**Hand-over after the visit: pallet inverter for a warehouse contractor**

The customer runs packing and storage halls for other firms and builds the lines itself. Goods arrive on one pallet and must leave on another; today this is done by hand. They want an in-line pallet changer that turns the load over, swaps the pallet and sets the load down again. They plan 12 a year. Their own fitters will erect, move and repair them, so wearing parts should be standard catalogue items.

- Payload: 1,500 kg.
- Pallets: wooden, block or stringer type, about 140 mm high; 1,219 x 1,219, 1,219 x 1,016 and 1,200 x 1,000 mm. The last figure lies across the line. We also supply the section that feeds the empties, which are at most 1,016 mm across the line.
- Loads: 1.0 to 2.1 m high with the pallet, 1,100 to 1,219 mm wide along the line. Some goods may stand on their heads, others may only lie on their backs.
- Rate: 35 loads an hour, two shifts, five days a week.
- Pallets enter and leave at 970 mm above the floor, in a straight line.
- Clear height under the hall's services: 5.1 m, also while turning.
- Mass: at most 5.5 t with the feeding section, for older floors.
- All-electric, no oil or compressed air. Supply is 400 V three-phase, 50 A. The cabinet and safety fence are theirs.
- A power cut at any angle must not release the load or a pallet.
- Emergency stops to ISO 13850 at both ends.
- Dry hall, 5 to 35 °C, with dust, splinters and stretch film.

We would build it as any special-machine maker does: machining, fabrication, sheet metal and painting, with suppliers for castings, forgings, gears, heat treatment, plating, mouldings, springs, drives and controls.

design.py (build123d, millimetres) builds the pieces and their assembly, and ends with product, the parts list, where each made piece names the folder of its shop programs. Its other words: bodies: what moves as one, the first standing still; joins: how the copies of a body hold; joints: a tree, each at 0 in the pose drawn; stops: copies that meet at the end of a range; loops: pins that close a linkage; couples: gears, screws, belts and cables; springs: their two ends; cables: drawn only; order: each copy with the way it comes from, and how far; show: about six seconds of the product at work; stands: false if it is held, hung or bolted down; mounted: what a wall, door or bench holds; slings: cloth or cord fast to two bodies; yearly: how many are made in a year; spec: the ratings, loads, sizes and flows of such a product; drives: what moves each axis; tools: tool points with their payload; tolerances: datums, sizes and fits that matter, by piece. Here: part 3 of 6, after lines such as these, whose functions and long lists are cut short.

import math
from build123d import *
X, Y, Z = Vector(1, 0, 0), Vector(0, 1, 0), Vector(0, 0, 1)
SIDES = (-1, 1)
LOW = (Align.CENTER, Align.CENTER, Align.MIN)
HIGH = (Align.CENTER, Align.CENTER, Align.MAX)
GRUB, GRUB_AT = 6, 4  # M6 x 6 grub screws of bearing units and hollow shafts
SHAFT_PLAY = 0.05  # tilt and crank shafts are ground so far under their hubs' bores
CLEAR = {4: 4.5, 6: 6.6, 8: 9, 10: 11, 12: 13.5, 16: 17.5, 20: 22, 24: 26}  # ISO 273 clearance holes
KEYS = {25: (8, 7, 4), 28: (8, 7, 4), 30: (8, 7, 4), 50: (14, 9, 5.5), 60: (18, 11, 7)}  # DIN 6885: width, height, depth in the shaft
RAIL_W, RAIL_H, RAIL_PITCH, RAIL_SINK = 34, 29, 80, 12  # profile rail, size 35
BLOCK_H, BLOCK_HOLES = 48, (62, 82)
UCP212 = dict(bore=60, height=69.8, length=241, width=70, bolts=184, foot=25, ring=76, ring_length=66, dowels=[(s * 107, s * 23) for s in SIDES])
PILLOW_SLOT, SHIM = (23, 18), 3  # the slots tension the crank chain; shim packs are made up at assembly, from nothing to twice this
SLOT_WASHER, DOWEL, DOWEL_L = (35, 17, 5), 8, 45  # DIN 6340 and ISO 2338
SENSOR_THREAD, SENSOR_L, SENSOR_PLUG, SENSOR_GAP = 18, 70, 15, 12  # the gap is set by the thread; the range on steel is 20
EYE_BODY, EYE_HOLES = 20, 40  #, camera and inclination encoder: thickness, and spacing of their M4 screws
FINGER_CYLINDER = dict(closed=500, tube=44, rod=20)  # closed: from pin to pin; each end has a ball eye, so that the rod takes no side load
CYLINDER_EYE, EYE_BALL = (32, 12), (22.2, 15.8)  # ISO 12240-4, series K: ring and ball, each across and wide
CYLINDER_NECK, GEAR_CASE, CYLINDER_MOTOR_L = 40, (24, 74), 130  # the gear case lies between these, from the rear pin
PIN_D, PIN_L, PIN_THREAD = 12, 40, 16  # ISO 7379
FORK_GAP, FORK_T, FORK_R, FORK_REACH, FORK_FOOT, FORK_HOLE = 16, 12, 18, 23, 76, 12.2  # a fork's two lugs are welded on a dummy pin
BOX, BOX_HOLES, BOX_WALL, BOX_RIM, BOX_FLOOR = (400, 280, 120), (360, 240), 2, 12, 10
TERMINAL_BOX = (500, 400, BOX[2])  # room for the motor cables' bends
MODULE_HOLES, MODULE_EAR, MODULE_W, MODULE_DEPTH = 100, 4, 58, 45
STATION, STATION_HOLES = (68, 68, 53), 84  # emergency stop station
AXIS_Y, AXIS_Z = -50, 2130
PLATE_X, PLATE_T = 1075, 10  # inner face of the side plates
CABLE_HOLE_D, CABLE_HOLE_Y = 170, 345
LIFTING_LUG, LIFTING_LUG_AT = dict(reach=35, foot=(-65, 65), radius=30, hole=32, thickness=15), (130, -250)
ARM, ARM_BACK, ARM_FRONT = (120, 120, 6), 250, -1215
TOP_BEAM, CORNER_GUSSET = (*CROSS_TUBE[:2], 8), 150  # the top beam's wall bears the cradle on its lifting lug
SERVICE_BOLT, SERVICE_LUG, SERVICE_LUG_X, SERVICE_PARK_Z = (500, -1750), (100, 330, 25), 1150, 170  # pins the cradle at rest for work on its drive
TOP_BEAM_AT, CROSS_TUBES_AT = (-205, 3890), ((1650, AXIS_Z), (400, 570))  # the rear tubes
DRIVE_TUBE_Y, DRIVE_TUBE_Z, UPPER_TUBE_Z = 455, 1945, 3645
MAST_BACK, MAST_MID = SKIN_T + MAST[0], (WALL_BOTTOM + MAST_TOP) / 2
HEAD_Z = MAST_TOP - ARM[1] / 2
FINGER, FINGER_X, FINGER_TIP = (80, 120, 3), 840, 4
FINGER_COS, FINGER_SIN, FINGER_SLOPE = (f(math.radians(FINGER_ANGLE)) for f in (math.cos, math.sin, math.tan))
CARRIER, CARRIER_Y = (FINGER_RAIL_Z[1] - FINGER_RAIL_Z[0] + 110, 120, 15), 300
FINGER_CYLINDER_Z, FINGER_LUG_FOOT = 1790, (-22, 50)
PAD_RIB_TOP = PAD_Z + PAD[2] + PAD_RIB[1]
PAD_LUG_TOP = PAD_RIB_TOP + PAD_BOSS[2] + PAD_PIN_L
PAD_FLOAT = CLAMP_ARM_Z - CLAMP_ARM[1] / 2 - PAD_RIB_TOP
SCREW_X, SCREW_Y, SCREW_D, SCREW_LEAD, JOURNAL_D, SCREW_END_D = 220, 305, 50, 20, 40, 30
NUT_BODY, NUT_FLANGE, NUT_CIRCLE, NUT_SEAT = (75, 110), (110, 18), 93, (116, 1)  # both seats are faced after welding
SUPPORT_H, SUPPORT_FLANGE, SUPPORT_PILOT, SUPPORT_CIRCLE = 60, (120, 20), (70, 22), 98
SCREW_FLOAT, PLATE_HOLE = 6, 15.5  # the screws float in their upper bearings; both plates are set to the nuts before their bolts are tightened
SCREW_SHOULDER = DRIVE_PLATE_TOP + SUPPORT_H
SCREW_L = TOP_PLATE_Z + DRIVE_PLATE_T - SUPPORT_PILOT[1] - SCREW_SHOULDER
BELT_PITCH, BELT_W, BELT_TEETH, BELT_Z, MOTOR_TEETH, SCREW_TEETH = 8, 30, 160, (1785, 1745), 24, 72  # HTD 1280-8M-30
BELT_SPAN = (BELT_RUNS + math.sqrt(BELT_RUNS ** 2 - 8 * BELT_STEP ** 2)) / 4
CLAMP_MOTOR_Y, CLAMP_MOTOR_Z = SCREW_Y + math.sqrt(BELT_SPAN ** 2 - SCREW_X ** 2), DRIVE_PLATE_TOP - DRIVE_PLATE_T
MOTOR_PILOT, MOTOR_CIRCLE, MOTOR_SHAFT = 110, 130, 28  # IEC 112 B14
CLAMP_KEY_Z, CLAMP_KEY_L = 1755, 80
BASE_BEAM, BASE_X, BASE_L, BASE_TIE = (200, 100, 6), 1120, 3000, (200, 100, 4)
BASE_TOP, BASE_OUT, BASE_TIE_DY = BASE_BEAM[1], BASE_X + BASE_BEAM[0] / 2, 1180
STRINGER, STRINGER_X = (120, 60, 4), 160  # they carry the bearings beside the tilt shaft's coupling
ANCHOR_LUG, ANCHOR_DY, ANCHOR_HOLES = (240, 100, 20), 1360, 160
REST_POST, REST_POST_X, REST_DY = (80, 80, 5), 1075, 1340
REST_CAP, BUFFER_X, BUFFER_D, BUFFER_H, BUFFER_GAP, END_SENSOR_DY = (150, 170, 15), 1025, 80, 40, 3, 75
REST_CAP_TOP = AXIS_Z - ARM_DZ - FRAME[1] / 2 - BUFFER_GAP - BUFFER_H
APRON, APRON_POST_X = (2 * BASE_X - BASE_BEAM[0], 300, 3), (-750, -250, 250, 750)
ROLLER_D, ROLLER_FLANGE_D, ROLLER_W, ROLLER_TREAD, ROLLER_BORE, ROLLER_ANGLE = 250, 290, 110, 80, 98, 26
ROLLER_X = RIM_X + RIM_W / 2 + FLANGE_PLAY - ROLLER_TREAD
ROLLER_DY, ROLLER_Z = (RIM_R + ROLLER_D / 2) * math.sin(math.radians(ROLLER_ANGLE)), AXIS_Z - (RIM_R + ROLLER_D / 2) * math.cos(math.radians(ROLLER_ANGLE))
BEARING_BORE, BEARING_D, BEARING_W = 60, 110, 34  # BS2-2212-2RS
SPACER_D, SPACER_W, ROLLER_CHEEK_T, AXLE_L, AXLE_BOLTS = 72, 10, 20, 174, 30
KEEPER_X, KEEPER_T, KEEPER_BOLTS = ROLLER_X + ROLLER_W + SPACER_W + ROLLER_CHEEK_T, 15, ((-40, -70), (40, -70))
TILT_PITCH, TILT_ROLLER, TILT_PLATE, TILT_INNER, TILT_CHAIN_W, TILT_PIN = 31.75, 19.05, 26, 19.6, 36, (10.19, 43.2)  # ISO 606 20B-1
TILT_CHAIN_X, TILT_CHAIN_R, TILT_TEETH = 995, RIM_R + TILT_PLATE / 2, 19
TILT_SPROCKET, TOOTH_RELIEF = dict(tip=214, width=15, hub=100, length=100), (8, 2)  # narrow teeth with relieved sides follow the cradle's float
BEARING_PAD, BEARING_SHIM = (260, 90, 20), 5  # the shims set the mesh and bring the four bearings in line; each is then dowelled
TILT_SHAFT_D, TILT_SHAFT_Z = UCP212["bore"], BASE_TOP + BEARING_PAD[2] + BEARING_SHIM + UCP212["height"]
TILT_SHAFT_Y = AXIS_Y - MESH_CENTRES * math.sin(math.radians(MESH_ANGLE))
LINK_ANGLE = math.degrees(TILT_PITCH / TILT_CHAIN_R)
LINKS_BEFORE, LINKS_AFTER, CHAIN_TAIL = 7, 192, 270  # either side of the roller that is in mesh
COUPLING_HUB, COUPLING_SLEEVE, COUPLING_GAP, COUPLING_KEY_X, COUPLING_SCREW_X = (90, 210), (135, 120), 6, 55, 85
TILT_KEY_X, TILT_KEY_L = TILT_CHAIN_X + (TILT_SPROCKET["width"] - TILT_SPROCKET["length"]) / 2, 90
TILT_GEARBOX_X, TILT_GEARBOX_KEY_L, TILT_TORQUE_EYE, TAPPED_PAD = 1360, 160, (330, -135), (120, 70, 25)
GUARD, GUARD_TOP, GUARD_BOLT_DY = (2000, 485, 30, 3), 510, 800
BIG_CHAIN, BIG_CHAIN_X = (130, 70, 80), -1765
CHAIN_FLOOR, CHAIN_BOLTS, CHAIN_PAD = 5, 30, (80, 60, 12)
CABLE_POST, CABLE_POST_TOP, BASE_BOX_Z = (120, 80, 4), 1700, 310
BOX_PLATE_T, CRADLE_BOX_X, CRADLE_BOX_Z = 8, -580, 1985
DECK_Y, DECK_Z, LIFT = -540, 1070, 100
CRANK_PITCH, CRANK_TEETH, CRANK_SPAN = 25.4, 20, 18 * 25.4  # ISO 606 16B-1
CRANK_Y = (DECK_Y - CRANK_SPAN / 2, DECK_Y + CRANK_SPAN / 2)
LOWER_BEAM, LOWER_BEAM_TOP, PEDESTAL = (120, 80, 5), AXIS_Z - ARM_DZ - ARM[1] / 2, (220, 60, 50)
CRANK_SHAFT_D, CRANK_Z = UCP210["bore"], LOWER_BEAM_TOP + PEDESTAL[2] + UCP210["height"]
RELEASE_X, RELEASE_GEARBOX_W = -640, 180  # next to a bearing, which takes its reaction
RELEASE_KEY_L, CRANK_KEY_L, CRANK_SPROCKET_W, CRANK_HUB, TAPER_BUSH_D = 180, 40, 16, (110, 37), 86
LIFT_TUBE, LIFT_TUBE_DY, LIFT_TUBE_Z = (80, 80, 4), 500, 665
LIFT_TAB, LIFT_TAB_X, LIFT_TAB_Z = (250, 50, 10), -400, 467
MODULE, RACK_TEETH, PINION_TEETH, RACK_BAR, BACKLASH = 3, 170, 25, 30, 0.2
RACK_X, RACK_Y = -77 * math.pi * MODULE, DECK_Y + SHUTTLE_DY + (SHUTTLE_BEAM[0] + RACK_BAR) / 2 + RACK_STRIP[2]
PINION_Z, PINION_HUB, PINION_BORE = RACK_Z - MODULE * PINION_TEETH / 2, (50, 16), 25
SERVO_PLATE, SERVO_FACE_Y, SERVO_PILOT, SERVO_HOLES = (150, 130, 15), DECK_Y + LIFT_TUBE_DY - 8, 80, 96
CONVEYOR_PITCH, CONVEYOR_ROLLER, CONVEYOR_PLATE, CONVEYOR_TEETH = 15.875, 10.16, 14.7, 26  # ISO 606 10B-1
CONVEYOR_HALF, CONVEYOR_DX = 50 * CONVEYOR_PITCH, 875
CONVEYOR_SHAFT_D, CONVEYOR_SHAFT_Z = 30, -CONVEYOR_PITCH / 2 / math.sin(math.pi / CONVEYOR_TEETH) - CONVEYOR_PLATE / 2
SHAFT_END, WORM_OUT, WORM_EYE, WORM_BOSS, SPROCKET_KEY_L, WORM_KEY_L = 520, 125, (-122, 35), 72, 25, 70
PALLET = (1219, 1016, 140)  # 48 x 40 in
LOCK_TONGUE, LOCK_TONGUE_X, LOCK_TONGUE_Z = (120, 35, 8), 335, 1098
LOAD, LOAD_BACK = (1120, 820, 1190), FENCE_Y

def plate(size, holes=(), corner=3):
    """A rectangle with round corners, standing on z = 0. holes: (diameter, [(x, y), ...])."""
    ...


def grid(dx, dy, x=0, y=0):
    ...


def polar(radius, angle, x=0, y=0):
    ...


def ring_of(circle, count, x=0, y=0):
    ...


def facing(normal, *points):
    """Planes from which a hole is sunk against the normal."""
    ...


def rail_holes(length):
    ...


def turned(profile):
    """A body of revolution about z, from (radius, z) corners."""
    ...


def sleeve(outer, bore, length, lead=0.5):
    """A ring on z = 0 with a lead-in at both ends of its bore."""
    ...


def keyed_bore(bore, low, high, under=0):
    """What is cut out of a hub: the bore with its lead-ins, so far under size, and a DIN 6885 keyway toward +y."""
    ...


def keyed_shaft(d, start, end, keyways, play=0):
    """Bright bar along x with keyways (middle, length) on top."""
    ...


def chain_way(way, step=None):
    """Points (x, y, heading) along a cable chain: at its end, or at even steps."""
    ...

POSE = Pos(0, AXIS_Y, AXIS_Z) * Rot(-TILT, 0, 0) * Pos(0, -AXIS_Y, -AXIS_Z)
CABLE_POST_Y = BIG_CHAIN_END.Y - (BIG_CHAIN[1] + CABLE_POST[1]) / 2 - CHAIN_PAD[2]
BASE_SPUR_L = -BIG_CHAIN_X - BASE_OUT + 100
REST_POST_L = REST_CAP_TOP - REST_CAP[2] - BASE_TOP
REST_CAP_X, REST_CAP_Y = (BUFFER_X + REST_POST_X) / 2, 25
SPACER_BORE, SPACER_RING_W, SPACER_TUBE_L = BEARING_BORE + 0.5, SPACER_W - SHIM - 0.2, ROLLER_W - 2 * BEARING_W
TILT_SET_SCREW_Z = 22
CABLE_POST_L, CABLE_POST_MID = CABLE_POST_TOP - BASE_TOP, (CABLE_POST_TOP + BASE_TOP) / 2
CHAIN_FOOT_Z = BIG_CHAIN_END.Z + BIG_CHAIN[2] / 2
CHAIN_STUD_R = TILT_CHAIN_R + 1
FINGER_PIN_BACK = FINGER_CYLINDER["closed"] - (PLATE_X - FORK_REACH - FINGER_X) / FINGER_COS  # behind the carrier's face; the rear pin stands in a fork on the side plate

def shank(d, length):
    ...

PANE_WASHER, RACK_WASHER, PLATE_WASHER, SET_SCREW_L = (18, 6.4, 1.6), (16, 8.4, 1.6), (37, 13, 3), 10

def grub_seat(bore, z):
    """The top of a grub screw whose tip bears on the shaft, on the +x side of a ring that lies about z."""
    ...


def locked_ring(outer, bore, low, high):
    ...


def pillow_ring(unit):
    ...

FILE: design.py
def make_shaft_coupling():  # both hubs and their toothed sleeve as one solid
    d, length = COUPLING_HUB
    with BuildPart() as coupling:
        Cylinder(COUPLING_SLEEVE[0] / 2, COUPLING_SLEEVE[1])
        chamfer(coupling.edges().filter_by(GeomType.CIRCLE), 10)
        Cylinder(d / 2, length)
        add(keyed_bore(TILT_SHAFT_D, -length / 2, length / 2), mode=Mode.SUBTRACT)
        with Locations(*facing(X, *[(d / 2, 0, s * COUPLING_SCREW_X) for s in SIDES])):
            Hole(8 / 2, d / 2)
    return coupling.part


def rail_section(length, play):
    w, waist = RAIL_W / 2 + play, 12.5 + play
    half = [(w, -play), (w, 13), (waist, 17), (waist, 20), (w, 23), (w, RAIL_H + play)]
    with BuildPart() as bar:
        with BuildSketch(Plane.YZ):
            Polygon(*half, *[(-y, z) for y, z in half[::-1]], align=None)
        extrude(amount=length / 2, both=True)
    return bar.part


def make_profile_rail(length):
    with BuildPart() as rail:
        add(rail_section(length, 0))
        with Locations(*[(x, 0, RAIL_H) for x in rail_holes(length)]):
            CounterBoreHole(CLEAR[8] / 2, 14 / 2, RAIL_SINK)
    return rail.part


def make_rail_carriage():
    with BuildPart() as carriage:
        with Locations((0, 0, BLOCK_H)):
            Box(80, 100, 18, align=HIGH)
            Box(80, 68, BLOCK_H - 7.5, align=HIGH)
        with Locations((0, 0, 7.5)):  # end caps with their wipers
            Box(112, 66, BLOCK_H - 9.5, align=LOW)
        add(rail_section(112, 0.1), mode=Mode.SUBTRACT)
        with Locations(*[(*p, BLOCK_H) for p in grid(*BLOCK_HOLES)]):
            Hole(10 / 2, 18)
    return carriage.part


def sprocket(pitch, roller, teeth, width, hub, length, bore, under=0):
    """Teeth about z = 0, a gap and the keyway toward +y, the hub toward +z."""
    radius = pitch / 2 / math.sin(math.pi / teeth)
    with BuildPart() as wheel:
        with BuildSketch():
            Circle(radius + 0.3 * pitch)
            with PolarLocations(radius, teeth, start_angle=90):
                Circle(roller / 2 + 0.1, mode=Mode.SUBTRACT)
                Polygon((-0.2 * roller, -0.48 * roller), (0.4 * pitch, -0.52 * pitch), (0.4 * pitch, 0.52 * pitch), (-0.2 * roller, 0.48 * roller), align=None, mode=Mode.SUBTRACT)
        extrude(amount=width / 2, both=True)
        Cylinder(hub / 2, length, align=LOW)
        add(keyed_bore(bore, -width / 2, length, under), mode=Mode.SUBTRACT)
    return wheel.part


CONVEYOR_HUB = (56, 22)


def make_conveyor_sprocket():
    hub, length = CONVEYOR_HUB
    with BuildPart() as wheel:
        add(sprocket(CONVEYOR_PITCH, CONVEYOR_ROLLER, CONVEYOR_TEETH, 9, hub, length, CONVEYOR_SHAFT_D))
        with Locations(*facing(X, (hub / 2, 0, length - 6))):
            Hole(8 / 2, hub / 2)
    return wheel.part


def make_crank_sprocket():  # with its slit taper bush drawn shut on the shaft, as one solid
    face = -CRANK_SPROCKET_W / 2
    with BuildPart() as wheel:
        add(sprocket(CRANK_PITCH, 15.88, CRANK_TEETH, CRANK_SPROCKET_W, *CRANK_HUB, CRANK_SHAFT_D, SHAFT_PLAY))
        with Locations((0, 0, face)):
            Box(2, TAPER_BUSH_D / 2, CRANK_HUB[1] - face, align=(Align.CENTER, Align.MAX, Align.MIN), mode=Mode.SUBTRACT)
        with BuildSketch(Plane.XY.offset(face)), GridLocations(TAPER_BUSH_D, 1, 2, 1):  # the sockets of the bush's two screws
            RegularPolygon(6 / 2, 6, major_radius=False)
        extrude(amount=6, mode=Mode.SUBTRACT)
    return wheel.part


def roller_chain(pitch, roller, height, inner, outer, teeth, span):
    """A loop round two like sprockets on the x axis; its rollers are drawn where it wraps them"""
    radius = pitch / 2 / math.sin(math.pi / teeth)
    wrap = [polar(radius, k * 360 / teeth - 90, span / 2) for k in range(teeth // 2 + 1)] + [(span / 2 - k * pitch, s * radius) for k in (1, 2) for s in SIDES]
    with BuildPart() as chain:
        with BuildSketch(Plane.XY.offset(inner / 2), Plane.XY.offset(-outer / 2)):
            SlotCenterToCenter(span, 2 * radius + height)
            SlotCenterToCenter(span, 2 * radius - height, mode=Mode.SUBTRACT)
        extrude(amount=(outer - inner) / 2)
        with Locations(*[(s * x, y) for x, y in wrap for s in SIDES]):
            Cylinder(roller / 2, inner)
        with GridLocations(1, 2 * radius, 1, 2):
            Box(span - 6 * pitch, roller, inner)
    return chain.part


def make_conveyor_chain():
    return roller_chain(CONVEYOR_PITCH, CONVEYOR_ROLLER, CONVEYOR_PLATE, 9.65, 17, CONVEYOR_TEETH, 2 * CONVEYOR_HALF)


def make_crank_chain():
    return roller_chain(CRANK_PITCH, 15.88, 21, 17, 32, CRANK_TEETH, CRANK_SPAN)


CHAIN_ENDS = (-(LINKS_BEFORE + 0.6) * LINK_ANGLE, (LINKS_AFTER + 0.6) * LINK_ANGLE)
CHAIN_STUDS = [Rot(0, 0, angle) * Pos(CHAIN_STUD_R, 0, 0) * Rot(-90 * way, 0, 0) for angle, way in zip(CHAIN_ENDS, SIDES)]


def make_tilt_chain():
    """Lies round z with its meshing roller on +x; each end has an M16 tension stud."""
    with BuildPart() as chain:
        with BuildSketch(Plane.XZ.rotated((0, 0, CHAIN_ENDS[0]))):
            with Locations(*[(TILT_CHAIN_R, s * (TILT_INNER + TILT_CHAIN_W) / 4) for s in SIDES]):
                Rectangle(TILT_PLATE, (TILT_CHAIN_W - TILT_INNER) / 2)
        revolve(axis=Axis.Z, revolution_arc=CHAIN_ENDS[1] - CHAIN_ENDS[0])
        with Locations(*[polar(TILT_CHAIN_R, k * LINK_ANGLE) for k in range(-LINKS_BEFORE, LINKS_AFTER + 1)]):
            Cylinder(TILT_ROLLER / 2, TILT_INNER + 2)
            Cylinder(TILT_PIN[0] / 2, TILT_PIN[1])
        with Locations(*CHAIN_STUDS):
            Box(20, TILT_CHAIN_W - 4, 16)
            Cylinder(16 / 2, CHAIN_TAIL, align=LOW)
    return chain.part


def pulley_radius(teeth):
    return teeth * BELT_PITCH / math.tau - 0.7


PULLEY_W, MOTOR_PULLEY_W, PULLEY_HUB_L = BELT_W + 8, BELT_W + 8 + BELT_Z[0] - BELT_Z[1], 16


def pulley(teeth, width, hub, bore):
    """Teeth about z = 0; the hub and its set screw lie toward +z."""
    radius = pulley_radius(teeth)
    with BuildPart() as wheel:
        with BuildSketch():
            Circle(radius)
            with PolarLocations(radius - 0.8, teeth):
                Circle(2.6, mode=Mode.SUBTRACT)
        extrude(amount=width / 2, both=True)
        with Locations(*[(0, 0, s * (width / 2 - 1)) for s in SIDES]):
            Cylinder(radius + 5, 2)
        Cylinder(hub / 2, width / 2 + PULLEY_HUB_L, align=LOW)
        add(keyed_bore(bore, -width / 2, width / 2 + PULLEY_HUB_L), mode=Mode.SUBTRACT)
        with Locations(*facing(X, (hub / 2, 0, (width + PULLEY_HUB_L) / 2))):
            Hole(8 / 2, hub / 2)
    return wheel.part


def make_screw_pulley():
    return pulley(SCREW_TEETH, PULLEY_W, 56, SCREW_END_D)


def make_motor_pulley():
    return pulley(MOTOR_TEETH, MOTOR_PULLEY_W, 56, MOTOR_SHAFT)


def belt_loop(grown):
    small, large = pulley_radius(MOTOR_TEETH) + grown, pulley_radius(SCREW_TEETH) + grown
    lean = 90 + math.degrees(math.asin((large - small) / BELT_SPAN))
    with BuildSketch() as loop:
        with BuildLine():
            near = ThreePointArc(polar(small, lean), (-small, 0), polar(small, -lean))
            far = ThreePointArc(polar(large, -lean, BELT_SPAN), (BELT_SPAN + large, 0), polar(large, lean, BELT_SPAN))
            Line(near @ 1, far @ 0)
            Line(far @ 1, near @ 0)
        make_face()
    return loop.sketch


def make_clamp_belt():
    with BuildPart() as belt:
        extrude(belt_loop(2.4), amount=BELT_W / 2, both=True)
        extrude(belt_loop(0), amount=BELT_W / 2, both=True, mode=Mode.SUBTRACT)
    return belt.part


LOCK_NUT_TOP, LOCK_NUT_H = -SUPPORT_H - SUPPORT_PILOT[1], 12  # from the screw's shoulder


def make_ball_screw():
    """The origin lies on the shoulder that seats on the fixed bearing."""
    r, journal, tight, end = SCREW_D / 2, JOURNAL_D / 2, JOURNAL_D / 2 + 0.01, SCREW_END_D / 2  # the upper journal is m5
    step, foot, head = LOCK_NUT_TOP - 15, BELT_Z[1] - PULLEY_W - SCREW_SHOULDER, SCREW_L + SUPPORT_H + SUPPORT_PILOT[1]
    with BuildPart() as screw:
        add(turned([(0, foot), (end - 1, foot), (end, foot + 1), (end, step), (journal, step), (journal, 0), (r, 0), (r, SCREW_L - SCREW_FLOAT), (tight, SCREW_L - SCREW_FLOAT), (tight, head - 1), (tight - 1, head), (0, head)]))
        with BuildSketch(Plane((0, end - KEYS[SCREW_END_D][2], CLAMP_KEY_Z - SCREW_SHOULDER), Z, Y)):
            SlotOverall(CLAMP_KEY_L, KEYS[SCREW_END_D][0])
        extrude(amount=end, mode=Mode.SUBTRACT)
    return screw.part


def make_ball_nut():
    with BuildPart() as nut:
        Cylinder(NUT_FLANGE[0] / 2, NUT_FLANGE[1], align=LOW)
        Cylinder(NUT_BODY[0] / 2, NUT_BODY[1], align=HIGH)
        chamfer(nut.edges().group_by(Axis.Z)[0], 1)
        Hole(SCREW_D / 2 + 0.1)
        with Locations(*ring_of(NUT_CIRCLE, 6)):
            Hole(CLEAR[10] / 2)
    return nut.part


def make_screw_support():
    with BuildPart() as support:
        Cylinder(SUPPORT_FLANGE[0] / 2, SUPPORT_FLANGE[1], align=LOW)
        Cylinder(38, SUPPORT_H - 1, align=LOW)
        Cylinder(SUPPORT_PILOT[0] / 2, SUPPORT_PILOT[1] - 1, align=HIGH)
        chamfer(support.edges().group_by(Axis.Z)[0], 1)
        Hole(27.05)
        with Locations(*ring_of(SUPPORT_CIRCLE, 4)):
            Hole(CLEAR[10] / 2)
    return support.part


def make_screw_support_ring():
    with BuildPart() as ring:
        with Locations((0, 0, -SUPPORT_PILOT[1])):
            add(sleeve(54, JOURNAL_D, SUPPORT_H + SUPPORT_PILOT[1]))
    return ring.part


def make_screw_lock_nut():  # KMK8
    with BuildPart() as nut:
        Cylinder(29, LOCK_NUT_H, align=HIGH)
        Hole(JOURNAL_D / 2)
        with PolarLocations(29, 4):
            Box(5, 6, LOCK_NUT_H, align=HIGH, mode=Mode.SUBTRACT)
    return nut.part


def induction_motor(d, length, cowl):
    """Along z from its flange: finned frame, terminal box toward +y, and the cowl over fan and brake."""
    with BuildPart() as motor:
        Cylinder(0.42 * d, length, align=LOW)
        with Locations((0, 0, 0.12 * length)), PolarLocations(0.45 * d, 24):
            Box(0.1 * d, 0.025 * d, 0.88 * length, align=LOW)
        with Locations((0, 0, length)):
            add(turned([(0, 0), (0.51 * d, 0), (0.51 * d, cowl - 0.1 * d), (0.41 * d, cowl), (0, cowl)]))
        with BuildSketch(Plane((0, 0.3 * d, 0.35 * length), X, Y)):
            RectangleRounded(0.6 * d, 0.6 * d, 0.05 * d)
        extrude(amount=0.45 * d)
    return motor.part

def make_hollow_shaft(outer, bore, low, high):
    with BuildPart() as shaft:
        add(locked_ring(outer, bore, low, high))
        add(keyed_bore(bore, low, high), mode=Mode.SUBTRACT)
    return shaft.part


TILT_OUTPUT, RELEASE_OUTPUT, WORM_OUTPUT = (85, TILT_SHAFT_D, -118, 126), (70, CRANK_SHAFT_D, -94, 102), (45, CONVEYOR_SHAFT_D, -56, 64)  # outside, bore, both ends
TILT_MOTOR, TILT_MOTOR_AT, TILT_EYE_T = (290, 380, 280), (230, 40), 25


def make_tilt_gearmotor():
    """The output lies along z and the motor along +x."""
    inner = BASE_OUT + TAPPED_PAD[2] - TILT_GEARBOX_X
    with BuildPart() as case:
        with BuildSketch(), Locations((40, 30)):
            RectangleRounded(380, 360, 70)
        extrude(amount=105, both=True)
        Cylinder(85, 228)
        with Locations(Plane((*TILT_MOTOR_AT, 0), Y, X)):
            Cylinder(140, 20, align=LOW)
            add(induction_motor(*TILT_MOTOR))
        with BuildSketch(Plane.XY.offset(inner)):  # torque arm
            with Locations((TILT_TORQUE_EYE[0] - 90, TILT_TORQUE_EYE[1])):
                SlotCenterToCenter(180, 60)
            with Locations(TILT_TORQUE_EYE):
                SlotCenterToCenter(8, CLEAR[16], mode=Mode.SUBTRACT)
        extrude(amount=TILT_EYE_T)
        Hole(42.6)
    return case.part


RELEASE_MOTOR, RELEASE_EYE = (220, 280, 180), (-CRANK_SPAN / 2, LOWER_BEAM_TOP - LOWER_BEAM[1] / 2 - CRANK_Z)


def make_release_gearmotor():
    """The output and the motor beside it lie along z."""
    half = RELEASE_GEARBOX_W / 2
    with BuildPart() as case:
        with BuildSketch(), Locations((RELEASE_EYE[0] / 2, 0)):
            SlotCenterToCenter(-RELEASE_EYE[0], 204)
        extrude(amount=half, both=True)
        with Locations(Pos(RELEASE_EYE[0], 0, half) * Rot(0, 0, 90)):
            add(induction_motor(*RELEASE_MOTOR))
        with BuildSketch(Plane.XY.offset(-half)):  # torque lug
            with Locations((RELEASE_EYE[0], RELEASE_EYE[1] + 40)):
                SlotCenterToCenter(80, 56, rotation=90)
            with Locations(RELEASE_EYE):
                Circle(CLEAR[16] / 2, mode=Mode.SUBTRACT)
        extrude(amount=TILT_EYE_T)
        Hole(35.1)
    return case.part


WORM_SIZES = {63: (156, 165, 90), 90: (175, 190, 100)}  # centre distance: its motor


def make_worm_gearbox(size):
    """The output lies along z, the worm along -x below it."""
    with BuildPart() as case:
        with BuildSketch(), Locations((0, -0.3 * size)):
            RectangleRounded(2.3 * size, 2.7 * size, 16)
        extrude(amount=38, both=True)
        with Locations(*grid(1.85 * size, 2.25 * size, 0, -0.3 * size)):  # corner feet
            Box(0.45 * size, 0.45 * size, 100)
        Cylinder(0.9 * size, 104)
        with PolarLocations(0.9 * size, 4, start_angle=45):  # ribs from the bearing cover to the corners
            Box(0.6 * size, 6, 94)
        with Locations((0, -1.3 * size)), GridLocations(1, 0.2 * size, 1, 3):  # cooling ribs along the worm
            Box(1.6 * size, 4, 88)
        with Locations(Plane((-1.65 * size, -size, 0), Y, X)):
            Cylinder(0.95 * size, 10, align=LOW)
            Cylinder(36, 2.9 * size, align=LOW)
        with BuildSketch(Plane.XY.offset(WORM_BOSS - WORM_OUT - 6)):  # torque arm
            SlotCenterPoint((WORM_EYE[0] * 0.7, WORM_EYE[1] * 0.7), WORM_EYE, 28)
        extrude(amount=6)
        with BuildSketch(Plane.XY.offset(WORM_BOSS - WORM_OUT - 6)), Locations((WORM_EYE[0] * 0.4, WORM_EYE[1] * 0.4)):
            Circle(12)
        extrude(amount=12)
        with Locations((*WORM_EYE, -WORM_OUT)):
            Cylinder(13, WORM_BOSS, align=LOW)
            Hole(CLEAR[10] / 2)
        with Locations(*[(*p, 52) for p in ring_of(1.45 * size, 8)]):
            Hole(4, 10)
        Hole(WORM_OUTPUT[0] / 2 + 0.1)
    return case.part


def make_worm_motor(size):
    with BuildPart() as motor:
        with Locations(Plane((-1.65 * size, -size, 0), -Y, -X)):
            add(induction_motor(*WORM_SIZES[size]))
    return motor.part


CLAMP_MOTOR, MOTOR_SHAFT_L = (220, 280, 190), CLAMP_MOTOR_Z - BELT_Z[1] + PULLEY_W


def make_clamp_motor():
    with BuildPart() as motor:
        add(induction_motor(*CLAMP_MOTOR))
        Cylinder(MOTOR_PILOT / 2, 3.5, align=HIGH)
        with Locations(*facing(-Z, *[(*p, 0) for p in ring_of(MOTOR_CIRCLE, 4)])):
            Hole(8 / 2, 16)
        Cylinder(MOTOR_SHAFT / 2 + 0.1, 120, mode=Mode.SUBTRACT)
    return motor.part


CLAMP_MOTOR_SHAFT = (MOTOR_SHAFT, -59, MOTOR_SHAFT_L, [(CLAMP_MOTOR_Z - CLAMP_KEY_Z, CLAMP_KEY_L)])


def make_clamp_motor_shaft():
    return keyed_shaft(*CLAMP_MOTOR_SHAFT)


SERVO_FLANGE_T, SERVO_L, PINION_KEY_L, PINION_KEY_AT = 12, 340, 40, 23
SERVO_SHAFT_L = SERVO_FACE_Y - RACK_Y + RACK_BAR / 2


def make_shuttle_servo():
    """Planetary gearbox, motor, brake and encoder along z from the flange's face."""
    with BuildPart() as servo:
        add(plate((120, 120, SERVO_FLANGE_T), [(CLEAR[8], grid(SERVO_HOLES, SERVO_HOLES))], corner=10))
        add(turned([(0, -8), (SERVO_PILOT / 2 - 1, -8), (SERVO_PILOT / 2, -7), (SERVO_PILOT / 2, 1), (55, 1), (55, 120), (48, 120), (48, 135), (53, 135), (53, SERVO_L - 45), (42, SERVO_L - 40), (42, SERVO_L), (0, SERVO_L)]))
        with Locations(Plane((0, 0, SERVO_L - 70), z_dir=X)):  # socket
            Cylinder(14, 80, align=LOW)
        Cylinder(PINION_BORE / 2 + 0.1, 100, mode=Mode.SUBTRACT)
    return servo.part


def make_shuttle_servo_shaft():
    return keyed_shaft(PINION_BORE, -49, SERVO_SHAFT_L, [(SERVO_SHAFT_L - PINION_KEY_AT, PINION_KEY_L)])


def ball_eye(way):
    """About the origin, with its pin along z and its neck that way along x; ring and ball as one solid"""
    d, width = CYLINDER_EYE
    with BuildPart() as eye:
        with BuildSketch():
            Circle(d / 2)
            with Locations((way * GEAR_CASE[0] / 2, 0)):
                Rectangle(GEAR_CASE[0], d / 2)
        extrude(amount=width / 2, both=True)
        Sphere(EYE_BALL[0] / 2)
        Box(4 * d, 4 * d, EYE_BALL[1], mode=Mode.INTERSECT)
        Hole(PIN_D / 2)
    return eye.part


def motor_offset(size):
    return size["tube"] + 10


def make_electric_cylinder(size):
    """Along x from its rear pin; the motor lies beside the tube, toward +y."""
    closed, d, rod = size.values()
    with BuildPart() as case:
        add(ball_eye(1))
        with BuildSketch(Plane.YZ.offset(GEAR_CASE[0])):
            Circle(d / 2)
        extrude(amount=closed - CYLINDER_NECK - GEAR_CASE[0])
        with BuildSketch(Plane.YZ.offset(GEAR_CASE[0])), Locations((motor_offset(size) / 2, 0)):
            SlotCenterToCenter(motor_offset(size), d + 12)
        extrude(amount=GEAR_CASE[1] - GEAR_CASE[0])
        with BuildSketch(Plane.YZ.offset(GEAR_CASE[1])), Locations((motor_offset(size), 0)):
            Circle(d / 2 + 3)
        extrude(amount=CYLINDER_MOTOR_L)
        with Locations(*facing(X, (closed, 0, 0))):
            Hole(rod / 2 + 0.1, closed - GEAR_CASE[0] - 10)
    return case.part


def make_electric_cylinder_rod(size):
    """The origin lies in its eye."""
    with BuildPart() as rod:
        add(ball_eye(-1))
        with BuildSketch(Plane.YZ.offset(-GEAR_CASE[0])):
            Circle(size["rod"] / 2)
        extrude(amount=2 * GEAR_CASE[0] + 15 - size["closed"])
    return rod.part


def cable_chain(size, way):
    """Starts along +x. Both end links are open on top and have a floor with two holes."""
    width, height, pitch = size
    pins = chain_way(way, pitch)
    links = [Pos((a[0] + b[0]) / 2, (a[1] + b[1]) / 2) * Rot(0, 0, math.degrees(math.atan2(b[1] - a[1], b[0] - a[0]))) for a, b in zip(pins, pins[1:])]
    ends = [Pos(x, y) * Rot(0, 0, heading) * Pos(s * pitch / 2, 0) for (x, y, heading), s in ((pins[0], 1), (pins[-1], -1))]
    cheek = width / 16
    with BuildPart() as chain:
        with BuildSketch(Plane.XY.offset(width / 2 - cheek), Plane.XY.offset(-width / 2)):
            with Locations(*links[1:-1]):
                RectangleRounded(pitch + 0.4 * height, height - 2, 0.25 * height)
            with Locations(*ends):
                Rectangle(pitch, height)
        extrude(amount=cheek)
        with Locations(*links[1:-1]), GridLocations(1, height - 7, 1, 2):
            Box(0.55 * pitch, 4, width - cheek)
        with Locations(*ends), Locations((0, (CHAIN_FLOOR - height) / 2, 0)):
            Box(pitch, CHAIN_FLOOR, width - cheek)
            with Locations(*facing(Y, *[(0, 0, s * CHAIN_BOLTS / 2) for s in SIDES])):
                Cylinder(CLEAR[8] / 2, CHAIN_FLOOR, mode=Mode.SUBTRACT)
    return chain.part


def cable_chain_pins(size, way):
    width, height, pitch = size
    with BuildPart() as pins:
        with BuildSketch(Plane.XY.offset(width / 2), Plane.XY.offset(-width / 2 - 1)):
            with Locations(*[(x, y) for x, y, _ in chain_way(way, pitch)[1:-1]]):
                RegularPolygon(0.2 * height + 2, 10)
        extrude(amount=1)
    return pins.part


GLANDS = {row: (row + 0.5) * 33 for row in range(-4, 4)}  # along a wall; each takes one cable
MODULES_AT, TERMINAL_Y, TERMINAL_H = [k * (MODULE_W + 6) for k in range(-2, 3)], 28, 12
CONNECTOR_Y, CONNECTOR_HOLES, CONNECTOR_WINDOW = 95, (130, 35), (112, 28)  # housing size 24B
INLETS = [Plane((TERMINAL_BOX[0] / 2, s * CONNECTOR_Y, BOX[2] / 2), Y, X).location for s in SIDES]  # in the terminal box's end wall
GASKET_IN, GASKET_W, GASKET_GROOVE, GASKET_H = 0.6, 2.6, 2, 2.8
LID_THREAD, RIM_DEPTH = 10, 12
SEAL_WASHER, CONNECTOR_THREAD = (14, 8.4, 1), 8


def lid_screws(size):
    """In blind holes, outside the gasket."""
    return grid(size[0] - BOX_RIM, size[1] / 2)


def gasket_outline(size, inset=0):
    """On the floor of its groove in the box's rim."""
    with BuildSketch(Plane.XY.offset(size[2] - BOX_WALL - GASKET_GROOVE)) as band:
        for grown, mode in ((GASKET_IN + GASKET_W - inset, Mode.ADD), (GASKET_IN + inset, Mode.SUBTRACT)):
            RectangleRounded(*[side + 2 * (grown - BOX_RIM) for side in size[:2]], 4 + grown, mode=mode)
    return band.sketch


def make_box_gasket(size):
    with BuildPart() as gasket:
        extrude(gasket_outline(size, inset=0.2), amount=GASKET_H)
    return gasket.part


def enclosure(size, walls):
    """Its back lies on z = 0. The glands in those walls are open rings, without their sealing inserts, clamps and blind plugs"""
    width, height, depth = size
    with BuildPart() as box:
        add(plate((width, height, depth - BOX_WALL), corner=6))
        with Locations((0, 0, BOX_WALL)):
            add(plate((width - 2 * BOX_WALL, height - 2 * BOX_WALL, depth - 2 * BOX_WALL - RIM_DEPTH), corner=4), mode=Mode.SUBTRACT)
            add(plate((width - 2 * BOX_RIM, height - 2 * BOX_RIM, depth), corner=4), mode=Mode.SUBTRACT)
            add(plate((BOX[0] - 80, BOX[1] - 100, BOX_FLOOR - BOX_WALL), [(4, [(x, s * MODULE_HOLES / 2) for x in MODULES_AT for s in SIDES])]))  # mounting plate
        extrude(gasket_outline(size), amount=GASKET_GROOVE, mode=Mode.SUBTRACT)
        with Locations(*[(*p, BOX_WALL) for p in grid(*BOX_HOLES)]):
            Hole(CLEAR[8] / 2, BOX_WALL)
        with Locations(*[(*p, depth - BOX_WALL) for p in lid_screws(size)]):
            Hole(4 / 2, LID_THREAD)
        with Locations(*[Plane(Vector(out.X * width, out.Y * height, depth) / 2 + Z.cross(out) * along, z_dir=out) for out in walls for along in GLANDS.values()]):
            Cylinder(15, 12, align=LOW)
            Cylinder(10, 30, mode=Mode.SUBTRACT)
    return box.part


def make_junction_box():
    return enclosure(BOX, (-X, X))


def make_terminal_box():
    with BuildPart() as box:
        add(enclosure(TERMINAL_BOX, (-X, Y)))
        with Locations(*[wall * Pos(*p) for wall in INLETS for p in grid(*CONNECTOR_HOLES)]):  # blind nuts
            Cylinder(9 / 2, CONNECTOR_THREAD + BOX_WALL, align=HIGH)
            Hole(4 / 2, CONNECTOR_THREAD)
        with Locations(*INLETS):
            Box(CONNECTOR_WINDOW[0] + 1, CONNECTOR_WINDOW[1] + 1, BOX_WALL, align=HIGH, mode=Mode.SUBTRACT)
    return box.part


def make_box_lid(size):
    with BuildPart() as lid:
        with Locations((0, 0, size[2] - BOX_WALL)):
            add(plate((*size[:2], BOX_WALL), [(CLEAR[4], lid_screws(size))], corner=6))
    return lid.part


def make_seal_washer():
    return sleeve(*SEAL_WASHER, lead=0.1)


def make_cable_grommet():
    """Lines the side plate's round hole."""
    r = CABLE_HOLE_D / 2
    return turned([(r - 4, -4), (r + 4, -4), (r + 4, 0), (r, 0), (r, PLATE_T), (r + 4, PLATE_T), (r + 4, PLATE_T + 4), (r - 4, PLATE_T + 4), (r - 8, PLATE_T), (r - 8, 0)])


CONNECTOR_FLANGE, CONNECTOR_DEPTH = (140, 45, 4), 16


def make_supply_connector():
    """A bulkhead housing with its pin inserts, so that the live half is the cable's sockets; the origin lies under the flange."""
    with BuildPart() as connector:
        add(plate(CONNECTOR_FLANGE, [(CLEAR[4], grid(*CONNECTOR_HOLES))], corner=4))
        add(plate((120, 43, 28), corner=5))
        Box(*CONNECTOR_WINDOW, CONNECTOR_DEPTH, align=HIGH)
        with Locations((0, 0, 28)):
            Box(*CONNECTOR_WINDOW, 14, align=HIGH, mode=Mode.SUBTRACT)
        with Locations((0, 0, 14)), GridLocations(8.5, 8, 12, 3):
            Cylinder(1.25, 10, align=LOW)
    return connector.part


def make_stop_station():
    """Closed, with its contacts inside and a gland toward -x"""
    with BuildPart() as station:
        add(plate(STATION, corner=5))
        add(plate((STATION_HOLES + 14, 20, MODULE_EAR), [(CLEAR[4], [(s * STATION_HOLES / 2, 0) for s in SIDES])]))
        with Locations(Plane((-STATION[0] / 2, 20, STATION[2] / 2), z_dir=-X)):
            Cylinder(10, 14, align=LOW)
        with Locations((0, 0, STATION[2])):
            Hole(11.1, 14)
    return station.part


def make_stop_button():
    return turned([(0, -13), (11, -13), (11, 0), (15, 0), (15, 11), (9, 11), (9, 20), (20, 20), (20, 30), (13, 39), (0, 39)])


def make_module(terminals):
    """A module for a box's mounting plate, with two rows of so many terminals."""
    with BuildPart() as part:
        add(plate((20, MODULE_HOLES + 14, MODULE_EAR), [(CLEAR[4], [(0, s * MODULE_HOLES / 2) for s in SIDES])]))
        Box(MODULE_W, MODULE_HOLES - 16, MODULE_DEPTH, align=LOW)
        with Locations((0, 0, MODULE_DEPTH)), GridLocations(MODULE_W / terminals, 2 * TERMINAL_Y, terminals, 2):
            Box(MODULE_W / terminals - 1, 14, TERMINAL_H, align=LOW)
    return part.part


def make_inductive_sensor():
    """Its face lies on z = 0 and looks toward -z."""
    with BuildPart() as sensor:
        with Locations((0, 0, SENSOR_L)):
            add(shank(SENSOR_THREAD, SENSOR_L))
            Cylinder(12 / 2, SENSOR_PLUG, align=LOW)
    return sensor.part


def make_sensor_nut():
    with BuildPart() as nut:
        with BuildSketch():
            RegularPolygon(24 / 2, 6, major_radius=False)
            Circle(SENSOR_THREAD / 2, mode=Mode.SUBTRACT)
        extrude(amount=4)
    return nut.part


def eye(width, lens, reach):
    with BuildPart() as part:
        add(plate((EYE_HOLES + 14, width, EYE_BODY), [(CLEAR[4], [(s * EYE_HOLES / 2, 0) for s in SIDES])], corner=4))
        Cylinder(lens / 2, EYE_BODY + reach, align=LOW)
    return part.part


def make_photocell():
    return eye(44, 22, 4)


def make_camera():
    return eye(56, 30, 40)


def make_tilt_encoder():
    return eye(54, 30, 14)


def make_block_pallet():
    length, width, height = PALLET
    with BuildPart() as pallet:
        with GridLocations(1, (width - 140) / 2, 1, 3):
            Box(length, 140, 22, align=LOW)
        with Locations((0, 0, 22)), GridLocations((length - 145) / 2, (width - 140) / 2, 3, 3):
            Box(145, 140, height - 62, align=LOW)
        with Locations((0, 0, height - 40)), GridLocations((length - 145) / 2, 1, 3, 1):
            Box(145, width, 20, align=LOW)
        with Locations((0, 0, height - 20)), GridLocations(1, (width - 124) / 6, 1, 7):
            Box(length, 124, 20, align=LOW)
    return pallet.part


def make_stringer_pallet():
    length, width, height = PALLET
    with BuildPart() as pallet:
        with Locations((0, 0, 18)), GridLocations(1, (width - 40) / 2, 1, 3):
            Box(length, 40, height - 36, align=LOW)
        with Locations((0, 0, 18)), GridLocations(2 * LOCK_TONGUE_X, 1, 2, 1):  # fork notches
            Box(229, width, 38, align=LOW, mode=Mode.SUBTRACT)
        with Locations(*[(x, 0) for x in (-540, -140, 0, 140, 540)]):
            Box(120, width, 18, align=LOW)
        with Locations((0, 0, height - 18)), GridLocations((length - 110) / 7, 1, 8, 1):
            Box(110, width, 18, align=LOW)
    return pallet.part


def make_load():
    """Six layers of cartons."""
    length, width, height = LOAD
    with BuildPart() as load:
        Box(length - 8, width - 8, height, align=LOW)
        for layer in range(6):
            across, deep = (4, 2) if layer % 2 else (3, 3)
            with Locations((0, 0, layer * (height + 4) / 6)), GridLocations((length + 4) / across, (width + 4) / deep, across, deep):
                Box((length + 4) / across - 4, (width + 4) / deep - 4, (height + 4) / 6 - 4, align=LOW)
    return load.part


# ======== where each copy lies, what it is fast to, and the order of assembly

PLACES, BODIES, JOINS = {}, {"base": []}, []
FRONT, REAR = -Y * 2000, Y * 2000  # the ways out of the cradle
# Set screws, roller studs, pad pins and every screw of M10 or less are fitted with medium thread lock; larger bolts are tightened to the torque of class 8.8, the lock rods' to that of 10.9.


def at(point, x=X, z=Z):
    return Plane(point, x, z).location


def on(point, normal):
    return Plane(point, z_dir=normal).location


def turn(frame, way):
    return (frame * Pos(way)).position - frame.position


def listed(vector):
    return [round(v, 4) + 0.0 for v in vector]


def placed(name, piece):
    return [place * piece for place in PLACES[name]]


class Bench:
    """A group that is built aside, in its own coordinates. way: where a copy comes from, as one move or several."""

    def __init__(self, name, body, frame=POSE):
        self.name, self.body, self.frame, self.steps = name, body, frame, []

    def copy(self, name, place, body=None):
        PLACES.setdefault(name, []).append(self.frame * place)
        copy = f"{name}-{len(PLACES[name])}"
        BODIES.setdefault(body or self.body, []).append(copy)
        return copy

    def step(self, copies, *way, **more):
        moves = [turn(self.frame, move) for move in way]
        if len(moves) == 1:
            more.update({"from": listed(moves[0].normalized()), "travel": round(moves[0].length)})
        elif moves:
            more["path"] = [listed(move) for move in moves]
        self.steps.append({"put": copies, **more})
        return copies

    def put(self, name, place, *way, weld=(), body=None, **more):
        copy, = self.step([self.copy(name, place, body)], *way, **more)
        self.join("weld", copy, *weld)
        return copy

    def join(self, kind, copy, *others):
        JOINS.extend([copy, other, kind] for other in others)

    def screw(self, name, frame, points, z=0, travel=None, then=(), **more):
        """Screws whose heads bear at height z of the frame."""
        copies = [self.copy(name, frame * Pos(x, y, z)) for x, y in points]
        return self.step(copies, turn(frame, Z) * (travel or int(name.split("x")[-1]) + 5), *then, **more)

    def take(self, group, *way):
        self.steps.append({"group": group.name, "steps": group.steps})
        self.step(["@" + group.name], *way)

    def point(self, *point):
        return listed((self.frame * Pos(Vector(*point))).position)

    def way(self, way):
        return listed(turn(self.frame, way))


JOINTS, COUPLES, LOOPS, DRIVES, SPRINGS = [], [], [], [], []


def joint(bench, name, kind, parent, point, axis, limits=None, **more):
    JOINTS.append({"name": name, "type": kind, "on": parent, "moves": name, "at": bench.point(point), "axis": bench.way(axis), **({"range": limits} if limits else {}), **more})


def drive(name, by, rated, peak, speed, brake=True):
    DRIVES.append({"joint": name, "by": by, "rated": rated, "peak": peak, "speed": speed, "brake": brake})


def hub(bench, name, place, shaft, way, set_screw, body=None):
    """A keyed hub, slid on and locked by its set screw; the screw lies at that height on the hub's +x side."""
    copy = bench.put(name, place, way, body=body)
    seat = place * on(((shaft - SHAFT_PLAY) / 2 + SET_SCREW_L, 0, set_screw), X)
    bench.put("Set screw M8x10", seat, turn(seat, Z) * 40, body=body)
    return copy


def grub(bench, place, ring, body=None):
    """The grub screw that locks a bearing's ring or a hollow shaft."""
    seat = place * grub_seat(ring[1], ring[3] - GRUB_AT)
    bench.put("Set screw M6x6", seat, turn(seat, Z) * 20, body=body)


def pillow_block(bench, name, unit, place, way, carrier):
    ring = place * at((0, 0, unit["height"]), Z, Y)
    bench.step([bench.copy(name, place, carrier), bench.copy(name + " ring", ring)], way)
    grub(bench, ring, pillow_ring(unit))


def slot_bolts(bench, place, points, z):
    """M16 bolts through slots, on thick washers."""
    bench.screw("Slot washer", place, points, z, travel=55)
    bench.screw("Bolt M16x50", place, points, z + SLOT_WASHER[2])


BOX_MODULES = ("Terminal strip", "Circuit protector", "Remote IO module")


def junction_box(bench, place, modules, size=BOX, names=("Junction box", "Box gasket", "Box lid"), inlets=()):
    """place: the back of the box, on its plate."""
    out = turn(place, Z)
    bench.put(names[0], place, out * 150)
    bench.screw("Seal washer", place, grid(*BOX_HOLES), BOX_WALL, travel=150)
    bench.screw("Screw M8x12", place, grid(*BOX_HOLES), BOX_WALL + SEAL_WASHER[2], travel=150)
    for x, name in zip(MODULES_AT, modules):
        bench.put(name, place * Pos(x, 0, BOX_FLOOR), out * 150)
        bench.screw("Screw M4x10", place, [(x, s * MODULE_HOLES / 2) for s in SIDES], BOX_FLOOR + MODULE_EAR, travel=150)
    for wall in inlets:
        bench.put("Supply connector", place * wall, turn(place * wall, Z) * 30)
        bench.screw("Screw M4x10", place * wall, grid(*CONNECTOR_HOLES), CONNECTOR_FLANGE[2], travel=40)
    for name in names[1:]:
        bench.put(name, place, out * 20)
    bench.screw("Screw M4x10", place, lid_screws(size), size[2])


def sensor(bench, name, place):
    copy = bench.put(name, place, turn(place, Z) * 30)
    bench.screw("Screw M4x25", place, [(s * EYE_HOLES / 2, 0) for s in SIDES], EYE_BODY)
    return copy


def proximity(bench, place, reach, body=None):
    """Screwed in from the plate's back, at place, until its face is that far away; then locked by its nut."""
    bench.put("Inductive sensor", place * Pos(0, 0, -reach), turn(place, Z) * (reach + 10), body=body)
    bench.put("Sensor nut", place, turn(place, Z) * (SENSOR_L + SENSOR_PLUG + 10 - reach), body=body)


def fork(bench, name, place, *way, weld):
    """Two lugs either side of an eye, which lies at place."""
    for z in (-FORK_GAP / 2 - FORK_T, FORK_GAP / 2):
        bench.put(name, place * Pos(0, 0, z), *way, weld=weld)


def cylinder(bench, name, size, place, out, moving, *way, **more):
    """An electric cylinder with its rear eye at place, and its rod out by so much."""
    return bench.step([bench.copy(name, place), bench.copy(name + " rod", place * Pos(size["closed"] + out, 0, 0), moving)], *way, **more)


def cylinder_pin(bench, point, head, *then, body=None):
    """Through the fork about that point, with its head that way. The nut locks on its shoulder, so that the eye stays free."""
    seat = Vector(point) + head * (FORK_GAP / 2 + FORK_T)
    bench.put("Cylinder pin", on(seat, head), head * 90, *then, body=body)
    bench.put("Nut M10", on(seat - head * PIN_L, -head), -head * 20, *then, body=body)


def profile_rail(bench, name, length, place, blocks, moving, way):
    """A rail with its carriages; they are pushed aside for the screws that they cover."""
    carriages = [bench.copy(name + " carriage", place * Pos(x, 0, 0), moving) for x in blocks]
    bench.step([bench.copy(name, place), *carriages], way)
    covered = [x for x in rail_holes(length) if any(abs(x - block) < 70 for block in blocks)]
    bench.screw("Screw M8x25", place, [(x, 0) for x in rail_holes(length) if x not in covered], RAIL_H - RAIL_SINK, travel=45)
    bench.screw("Screw M8x25", place, [(x, 0) for x in covered], RAIL_H - RAIL_SINK, travel=45,
                aside={carriage: bench.way(turn(place, X) * math.copysign(160, -x)) for carriage, x in zip(carriages, blocks)})
    return carriages


# ---- base frame: MAG fillet welds throughout

END_SENSOR_REACH = REST_CAP[2] + BUFFER_H + BUFFER_GAP - SENSOR_GAP
LIFT_SENSOR_REACH = LIFT_TUBE_Z - LIFT_TUBE[1] / 2 - LIFT - SENSOR_GAP - LIFT_TAB_Z
PAD_SENSOR_REACH = PAD_LUG_TOP - PAD_RIB_TOP - PAD_FLOAT - 3  # on stainless it switches at 14, after 5 of the pad's 16

floor = Bench("machine", "base", Pos())
base_beams, base_ties, mounted = {}, [], []
base_beams[-1] = floor.put("Base beam", at((-BASE_X, AXIS_Y, BASE_TOP / 2), Y))
for k in (-1, 0, 1):
    base_ties.append(floor.put("Base tie", at((0, AXIS_Y + k * BASE_TIE_DY, BASE_TOP / 2)), Z * 150, weld=[base_beams[-1]]))
base_beams[1] = floor.put("Base beam", at((BASE_X, AXIS_Y, BASE_TOP / 2), Y), X * 250, weld=base_ties)
spur = floor.put("Base spur", at((-BASE_OUT - BASE_SPUR_L / 2, CABLE_POST_Y, BASE_TOP / 2)), Z * 150, weld=[base_beams[-1]])
floor.put("Beam cap", at((-BASE_OUT - BASE_SPUR_L, CABLE_POST_Y, BASE_TOP / 2), Y, -X), -X * 30, weld=[spur])
lugs, rest_caps, bearing_pads = [], {}, {}
for s, beam in base_beams.items():
    for e in SIDES:
        floor.put("Beam cap", at((s * BASE_X, AXIS_Y + e * BASE_L / 2, BASE_TOP / 2), X, e * Y), e * Y * 30, weld=[beam])
        post = floor.put("Rest post", at((s * REST_POST_X, AXIS_Y + e * REST_DY, BASE_TOP + REST_POST_L / 2), Z, Y), Z * 50, weld=[beam])
        rest_caps[s, e] = at((s * REST_CAP_X, AXIS_Y + e * REST_DY + s * REST_CAP_Y, REST_CAP_TOP - REST_CAP[2]), s * X)
        floor.put("Rest cap", rest_caps[s, e], Z * 30, weld=[post])
        for x in (ROLLER_X - SPACER_W - ROLLER_CHEEK_T / 2, KEEPER_X - ROLLER_CHEEK_T / 2):
            floor.put("Roller cheek", at((s * x - e * ROLLER_CHEEK_T / 2, AXIS_Y + e * ROLLER_DY, ROLLER_Z), e * Y, e * X), Z * 300, weld=[beam])
    for k in (-1, 0, 1):
        lugs.append(at((s * (BASE_OUT + ANCHOR_LUG[1] / 2), AXIS_Y + k * ANCHOR_DY, 0), Y))
        mounted.append(floor.put("Anchor lug", lugs[-1], s * X * 120, weld=[beam]))
    stringer = floor.put("Base stringer", at((s * STRINGER_X, AXIS_Y - BASE_TIE_DY / 2, BASE_TOP - STRINGER[1] / 2), Y), Z * 100, weld=base_ties[:2])
    for x, under in ((s * STRINGER_X, stringer), (s * BASE_X, beam)):
        bearing_pads[x] = floor.put("Bearing pad", at((x, TILT_SHAFT_Y, BASE_TOP), Y), Z * 300, weld=[under])
service_lug = at((SERVICE_LUG_X, AXIS_Y + SERVICE_BOLT[0], BASE_TOP + SERVICE_LUG[1] / 2), Y, X)
floor.put("Service lug", service_lug, Z * 50, weld=[base_beams[1]])
torque_eye = at((BASE_OUT, TILT_SHAFT_Y + TILT_TORQUE_EYE[0], TILT_SHAFT_Z + TILT_TORQUE_EYE[1]), Y, X)
floor.put("Tapped pad", torque_eye, X * 120, weld=[base_beams[1]])
for e in SIDES:
    floor.put("Tapped pad", at((-BASE_OUT, AXIS_Y + e * GUARD_BOLT_DY, BASE_TOP / 2), Y, -X), -X * 120, weld=[base_beams[-1]])
apron_y, apron_z = AXIS_Y - BASE_TIE_DY, BASE_TOP + APRON[1] / 2
posts = [floor.put("Apron post", at((x, apron_y, apron_z), Z, Y), Z * 320, weld=base_ties[:1]) for x in APRON_POST_X]
floor.put("Apron", at((0, apron_y - REST_POST[1] / 2, apron_z), X, -Y), Z * 400, weld=posts)
cable_post = floor.put("Cable post", at((BIG_CHAIN_X, CABLE_POST_Y, CABLE_POST_MID), Z, Y), Z * 100, weld=[spur])
floor.put("Chain pad", at((BIG_CHAIN_X, CABLE_POST_Y + CABLE_POST[1] / 2, CHAIN_FOOT_Z), X, Y), Y * 50, weld=[cable_post])
base_box = at((BIG_CHAIN_X, CABLE_POST_Y + CABLE_POST[1] / 2 + BOX_PLATE_T, BASE_BOX_Z), -X, Y)
floor.put("Box plate", base_box * Pos(0, 0, -BOX_PLATE_T), Y * 100, weld=[cable_post])
for anchor_lug in lugs:
    mounted += floor.screw("Floor anchor", anchor_lug, [(s * ANCHOR_HOLES / 2, 0) for s in SIDES], ANCHOR_LUG[2], travel=100)
for (s, e), cap in rest_caps.items():
    floor.put("Buffer", cap * Pos(BUFFER_X - REST_CAP_X, -REST_CAP_Y, REST_CAP[2]), Z * 30)
    if s < 0:
        proximity(floor, cap * on((BUFFER_X - REST_CAP_X, END_SENSOR_DY - REST_CAP_Y, 0), -Z), END_SENSOR_REACH)

# ---- support rollers

rollers, axles = {}, {}
for s, e in rest_caps:
    name = f"{'near' if s < 0 else 'far'} {'front' if e < 0 else 'rear'} roller"
    inward = Vector(0, -e * ROLLER_DY, AXIS_Z - ROLLER_Z).normalized()
    place = at((s * ROLLER_X, AXIS_Y + e * ROLLER_DY, ROLLER_Z), inward.cross(s * X), s * X)
    roller = Bench(name, name, place)
    rollers[name] = s, roller.put("Support roller", Pos())
    for z, way in ((0, -Z), (ROLLER_W - BEARING_W, Z)):
        outer, _ = roller.step([roller.copy("Roller bearing outer ring", Pos(0, 0, z)), roller.copy("Roller bearing inner ring", Pos(0, 0, z), "base")], way * 50)
        roller.join("press", outer, rollers[name][1])
        if z == 0:
            roller.put("Spacer tube", Pos(0, 0, BEARING_W), Z * 100, body="base")
    floor.take(roller, Z * 400)
    for ring, shim in ((-SPACER_RING_W, -SPACER_RING_W - SHIM), (ROLLER_W, ROLLER_W + SPACER_RING_W)):
        floor.put("Spacer ring", place * Pos(0, 0, ring), Z * 250)
        floor.put("Roller shim", place * Pos(0, 0, shim), Z * 250)
    axles[s, e] = place * Pos(0, 0, KEEPER_X - ROLLER_X)
    floor.put("Roller axle", axles[s, e] * Pos(0, 0, -AXLE_L), s * X * 200)
    joint(floor, name, "hinge", "base", place.position, -X)

# ---- tilt shaft and gearmotor

mesh = Vector(0, AXIS_Y - TILT_SHAFT_Y, AXIS_Z - TILT_SHAFT_Z).normalized()
shaft = Bench("tilt shaft", "tilt shaft", at((0, TILT_SHAFT_Y, TILT_SHAFT_Z), X, mesh))
coupling = at((0, 0, 0), Y, X)
shaft.put("Shaft coupling", coupling)
for s, name in zip(SIDES, ("Near tilt shaft", "Far tilt shaft")):
    half = Bench(name.lower(), shaft.body, shaft.frame * at((0, 0, 0), s * X))
    half.put(name, Pos())
    half.put("Key 18x11x90", Pos(COUPLING_KEY_X, 0, 0), Z * 30)
    shaft.take(half, s * X * 120)
    shaft.put("Set screw M8x10", coupling * on(((TILT_SHAFT_D - SHAFT_PLAY) / 2 + SET_SCREW_L, 0, s * COUPLING_SCREW_X), X), Y * 40)
tilt_sprockets, tilt_blocks = {}, {x: at((x, TILT_SHAFT_Y, TILT_SHAFT_Z - UCP212["height"]), Y) for x in bearing_pads}
for s in SIDES:
    pillow_block(shaft, "Tilt pillow block", UCP212, shaft.frame.inverse() * tilt_blocks[s * STRINGER_X], s * X * 1400, "base")
    shaft.put("Key 18x11x90", Pos(s * TILT_KEY_X, 0, 0), Z * 30)
    place = at((s * (TILT_KEY_X - TILT_SPROCKET["length"] / 2), 0, 0), s * Y, s * X)
    tilt_sprockets[s] = hub(shaft, "Tilt sprocket", place, TILT_SHAFT_D, s * X * 650, TILT_SET_SCREW_Z)
    pillow_block(shaft, "Tilt pillow block", UCP212, shaft.frame.inverse() * tilt_blocks[s * BASE_X], s * X * 450, "base")
shaft.put("Key 18x11x160", Pos(TILT_GEARBOX_X, 0, 0), Z * 30)
for block in tilt_blocks.values():
    floor.put("Bearing shim", block * Pos(0, 0, -BEARING_SHIM), Z * 30)
floor.take(shaft, Z * 500)
for x, block in tilt_blocks.items():
    slot_bolts(floor, block, [(s * UCP212["bolts"] / 2, 0) for s in SIDES], UCP212["foot"])
    floor.join("press", bearing_pads[x], *floor.screw("Dowel 8x45", block, UCP212["dowels"], UCP212["foot"] - DOWEL_L))
output = shaft.frame * at((TILT_GEARBOX_X, 0, 0), Y, X)
tilt_motor = floor.step([floor.copy("Tilt gearmotor", at(output.position, Y, X)), floor.copy("Tilt gearmotor output", output, "tilt shaft")], X * 300)
slot_bolts(floor, torque_eye, [(0, 0)], TAPPED_PAD[2] + TILT_EYE_T)
grub(floor, output, TILT_OUTPUT, "tilt shaft")

# ---- cradle weldment

def slant(s):
    """A comb's two directions: the way it opens, and out of its rails' face."""
    return Vector(s * FINGER_COS, FINGER_SIN, 0), Vector(s * FINGER_SIN, -FINGER_COS, 0)


def comb_point(s, along, back, z):
    """From the middle of the open carrier's face."""
    opens, out = slant(s)
    return Vector(s * FINGER_X, CARRIER_Y, z) + opens * along - out * back


finger_ram_at = {s: at(comb_point(s, FINGER_CYLINDER["closed"], FINGER_PIN_BACK, FINGER_CYLINDER_Z), -slant(s)[0], -s * Z) for s in SIDES}

cradle = Bench("cradle", "tilt")
side_plates, rims, arms, wall_posts, masts = {}, {}, {}, {}, {}
plate_at = {s: at((s * (PLATE_X + PLATE_T / 2) - PLATE_T / 2, AXIS_Y, AXIS_Z), Y, X) for s in SIDES}
side_plates[-1] = cradle.put("Side plate", plate_at[-1])
across = lambda name, y, z: cradle.put(name, Pos(0, y, z), X * 200, weld=[side_plates[-1]])
cross_tubes = [across("Top beam", *TOP_BEAM_AT), *[across("Cross tube", y, z) for y, z in CROSS_TUBES_AT]]
drive_tubes = [across("Drive tube", DRIVE_TUBE_Y, DRIVE_TUBE_Z), across("Cross tube", DRIVE_TUBE_Y, UPPER_TUBE_Z)]

head_tube = across("Head tube", MAST_BACK + ARM[0] / 2, HEAD_Z)
lower_beams = [across("Lower beam", y, LOWER_BEAM_TOP - LOWER_BEAM[1] / 2) for y in CRANK_Y]
side_plates[1] = cradle.put("Side plate", plate_at[1], X * 200, weld=[*cross_tubes, *drive_tubes, head_tube, *lower_beams])
cradle.put("Lifting lug", at((*LIFTING_LUG_AT, TOP_BEAM_AT[1] + TOP_BEAM[1] / 2 + LIFTING_LUG["reach"]), X, Y), Z * 30, weld=cross_tubes[:1])
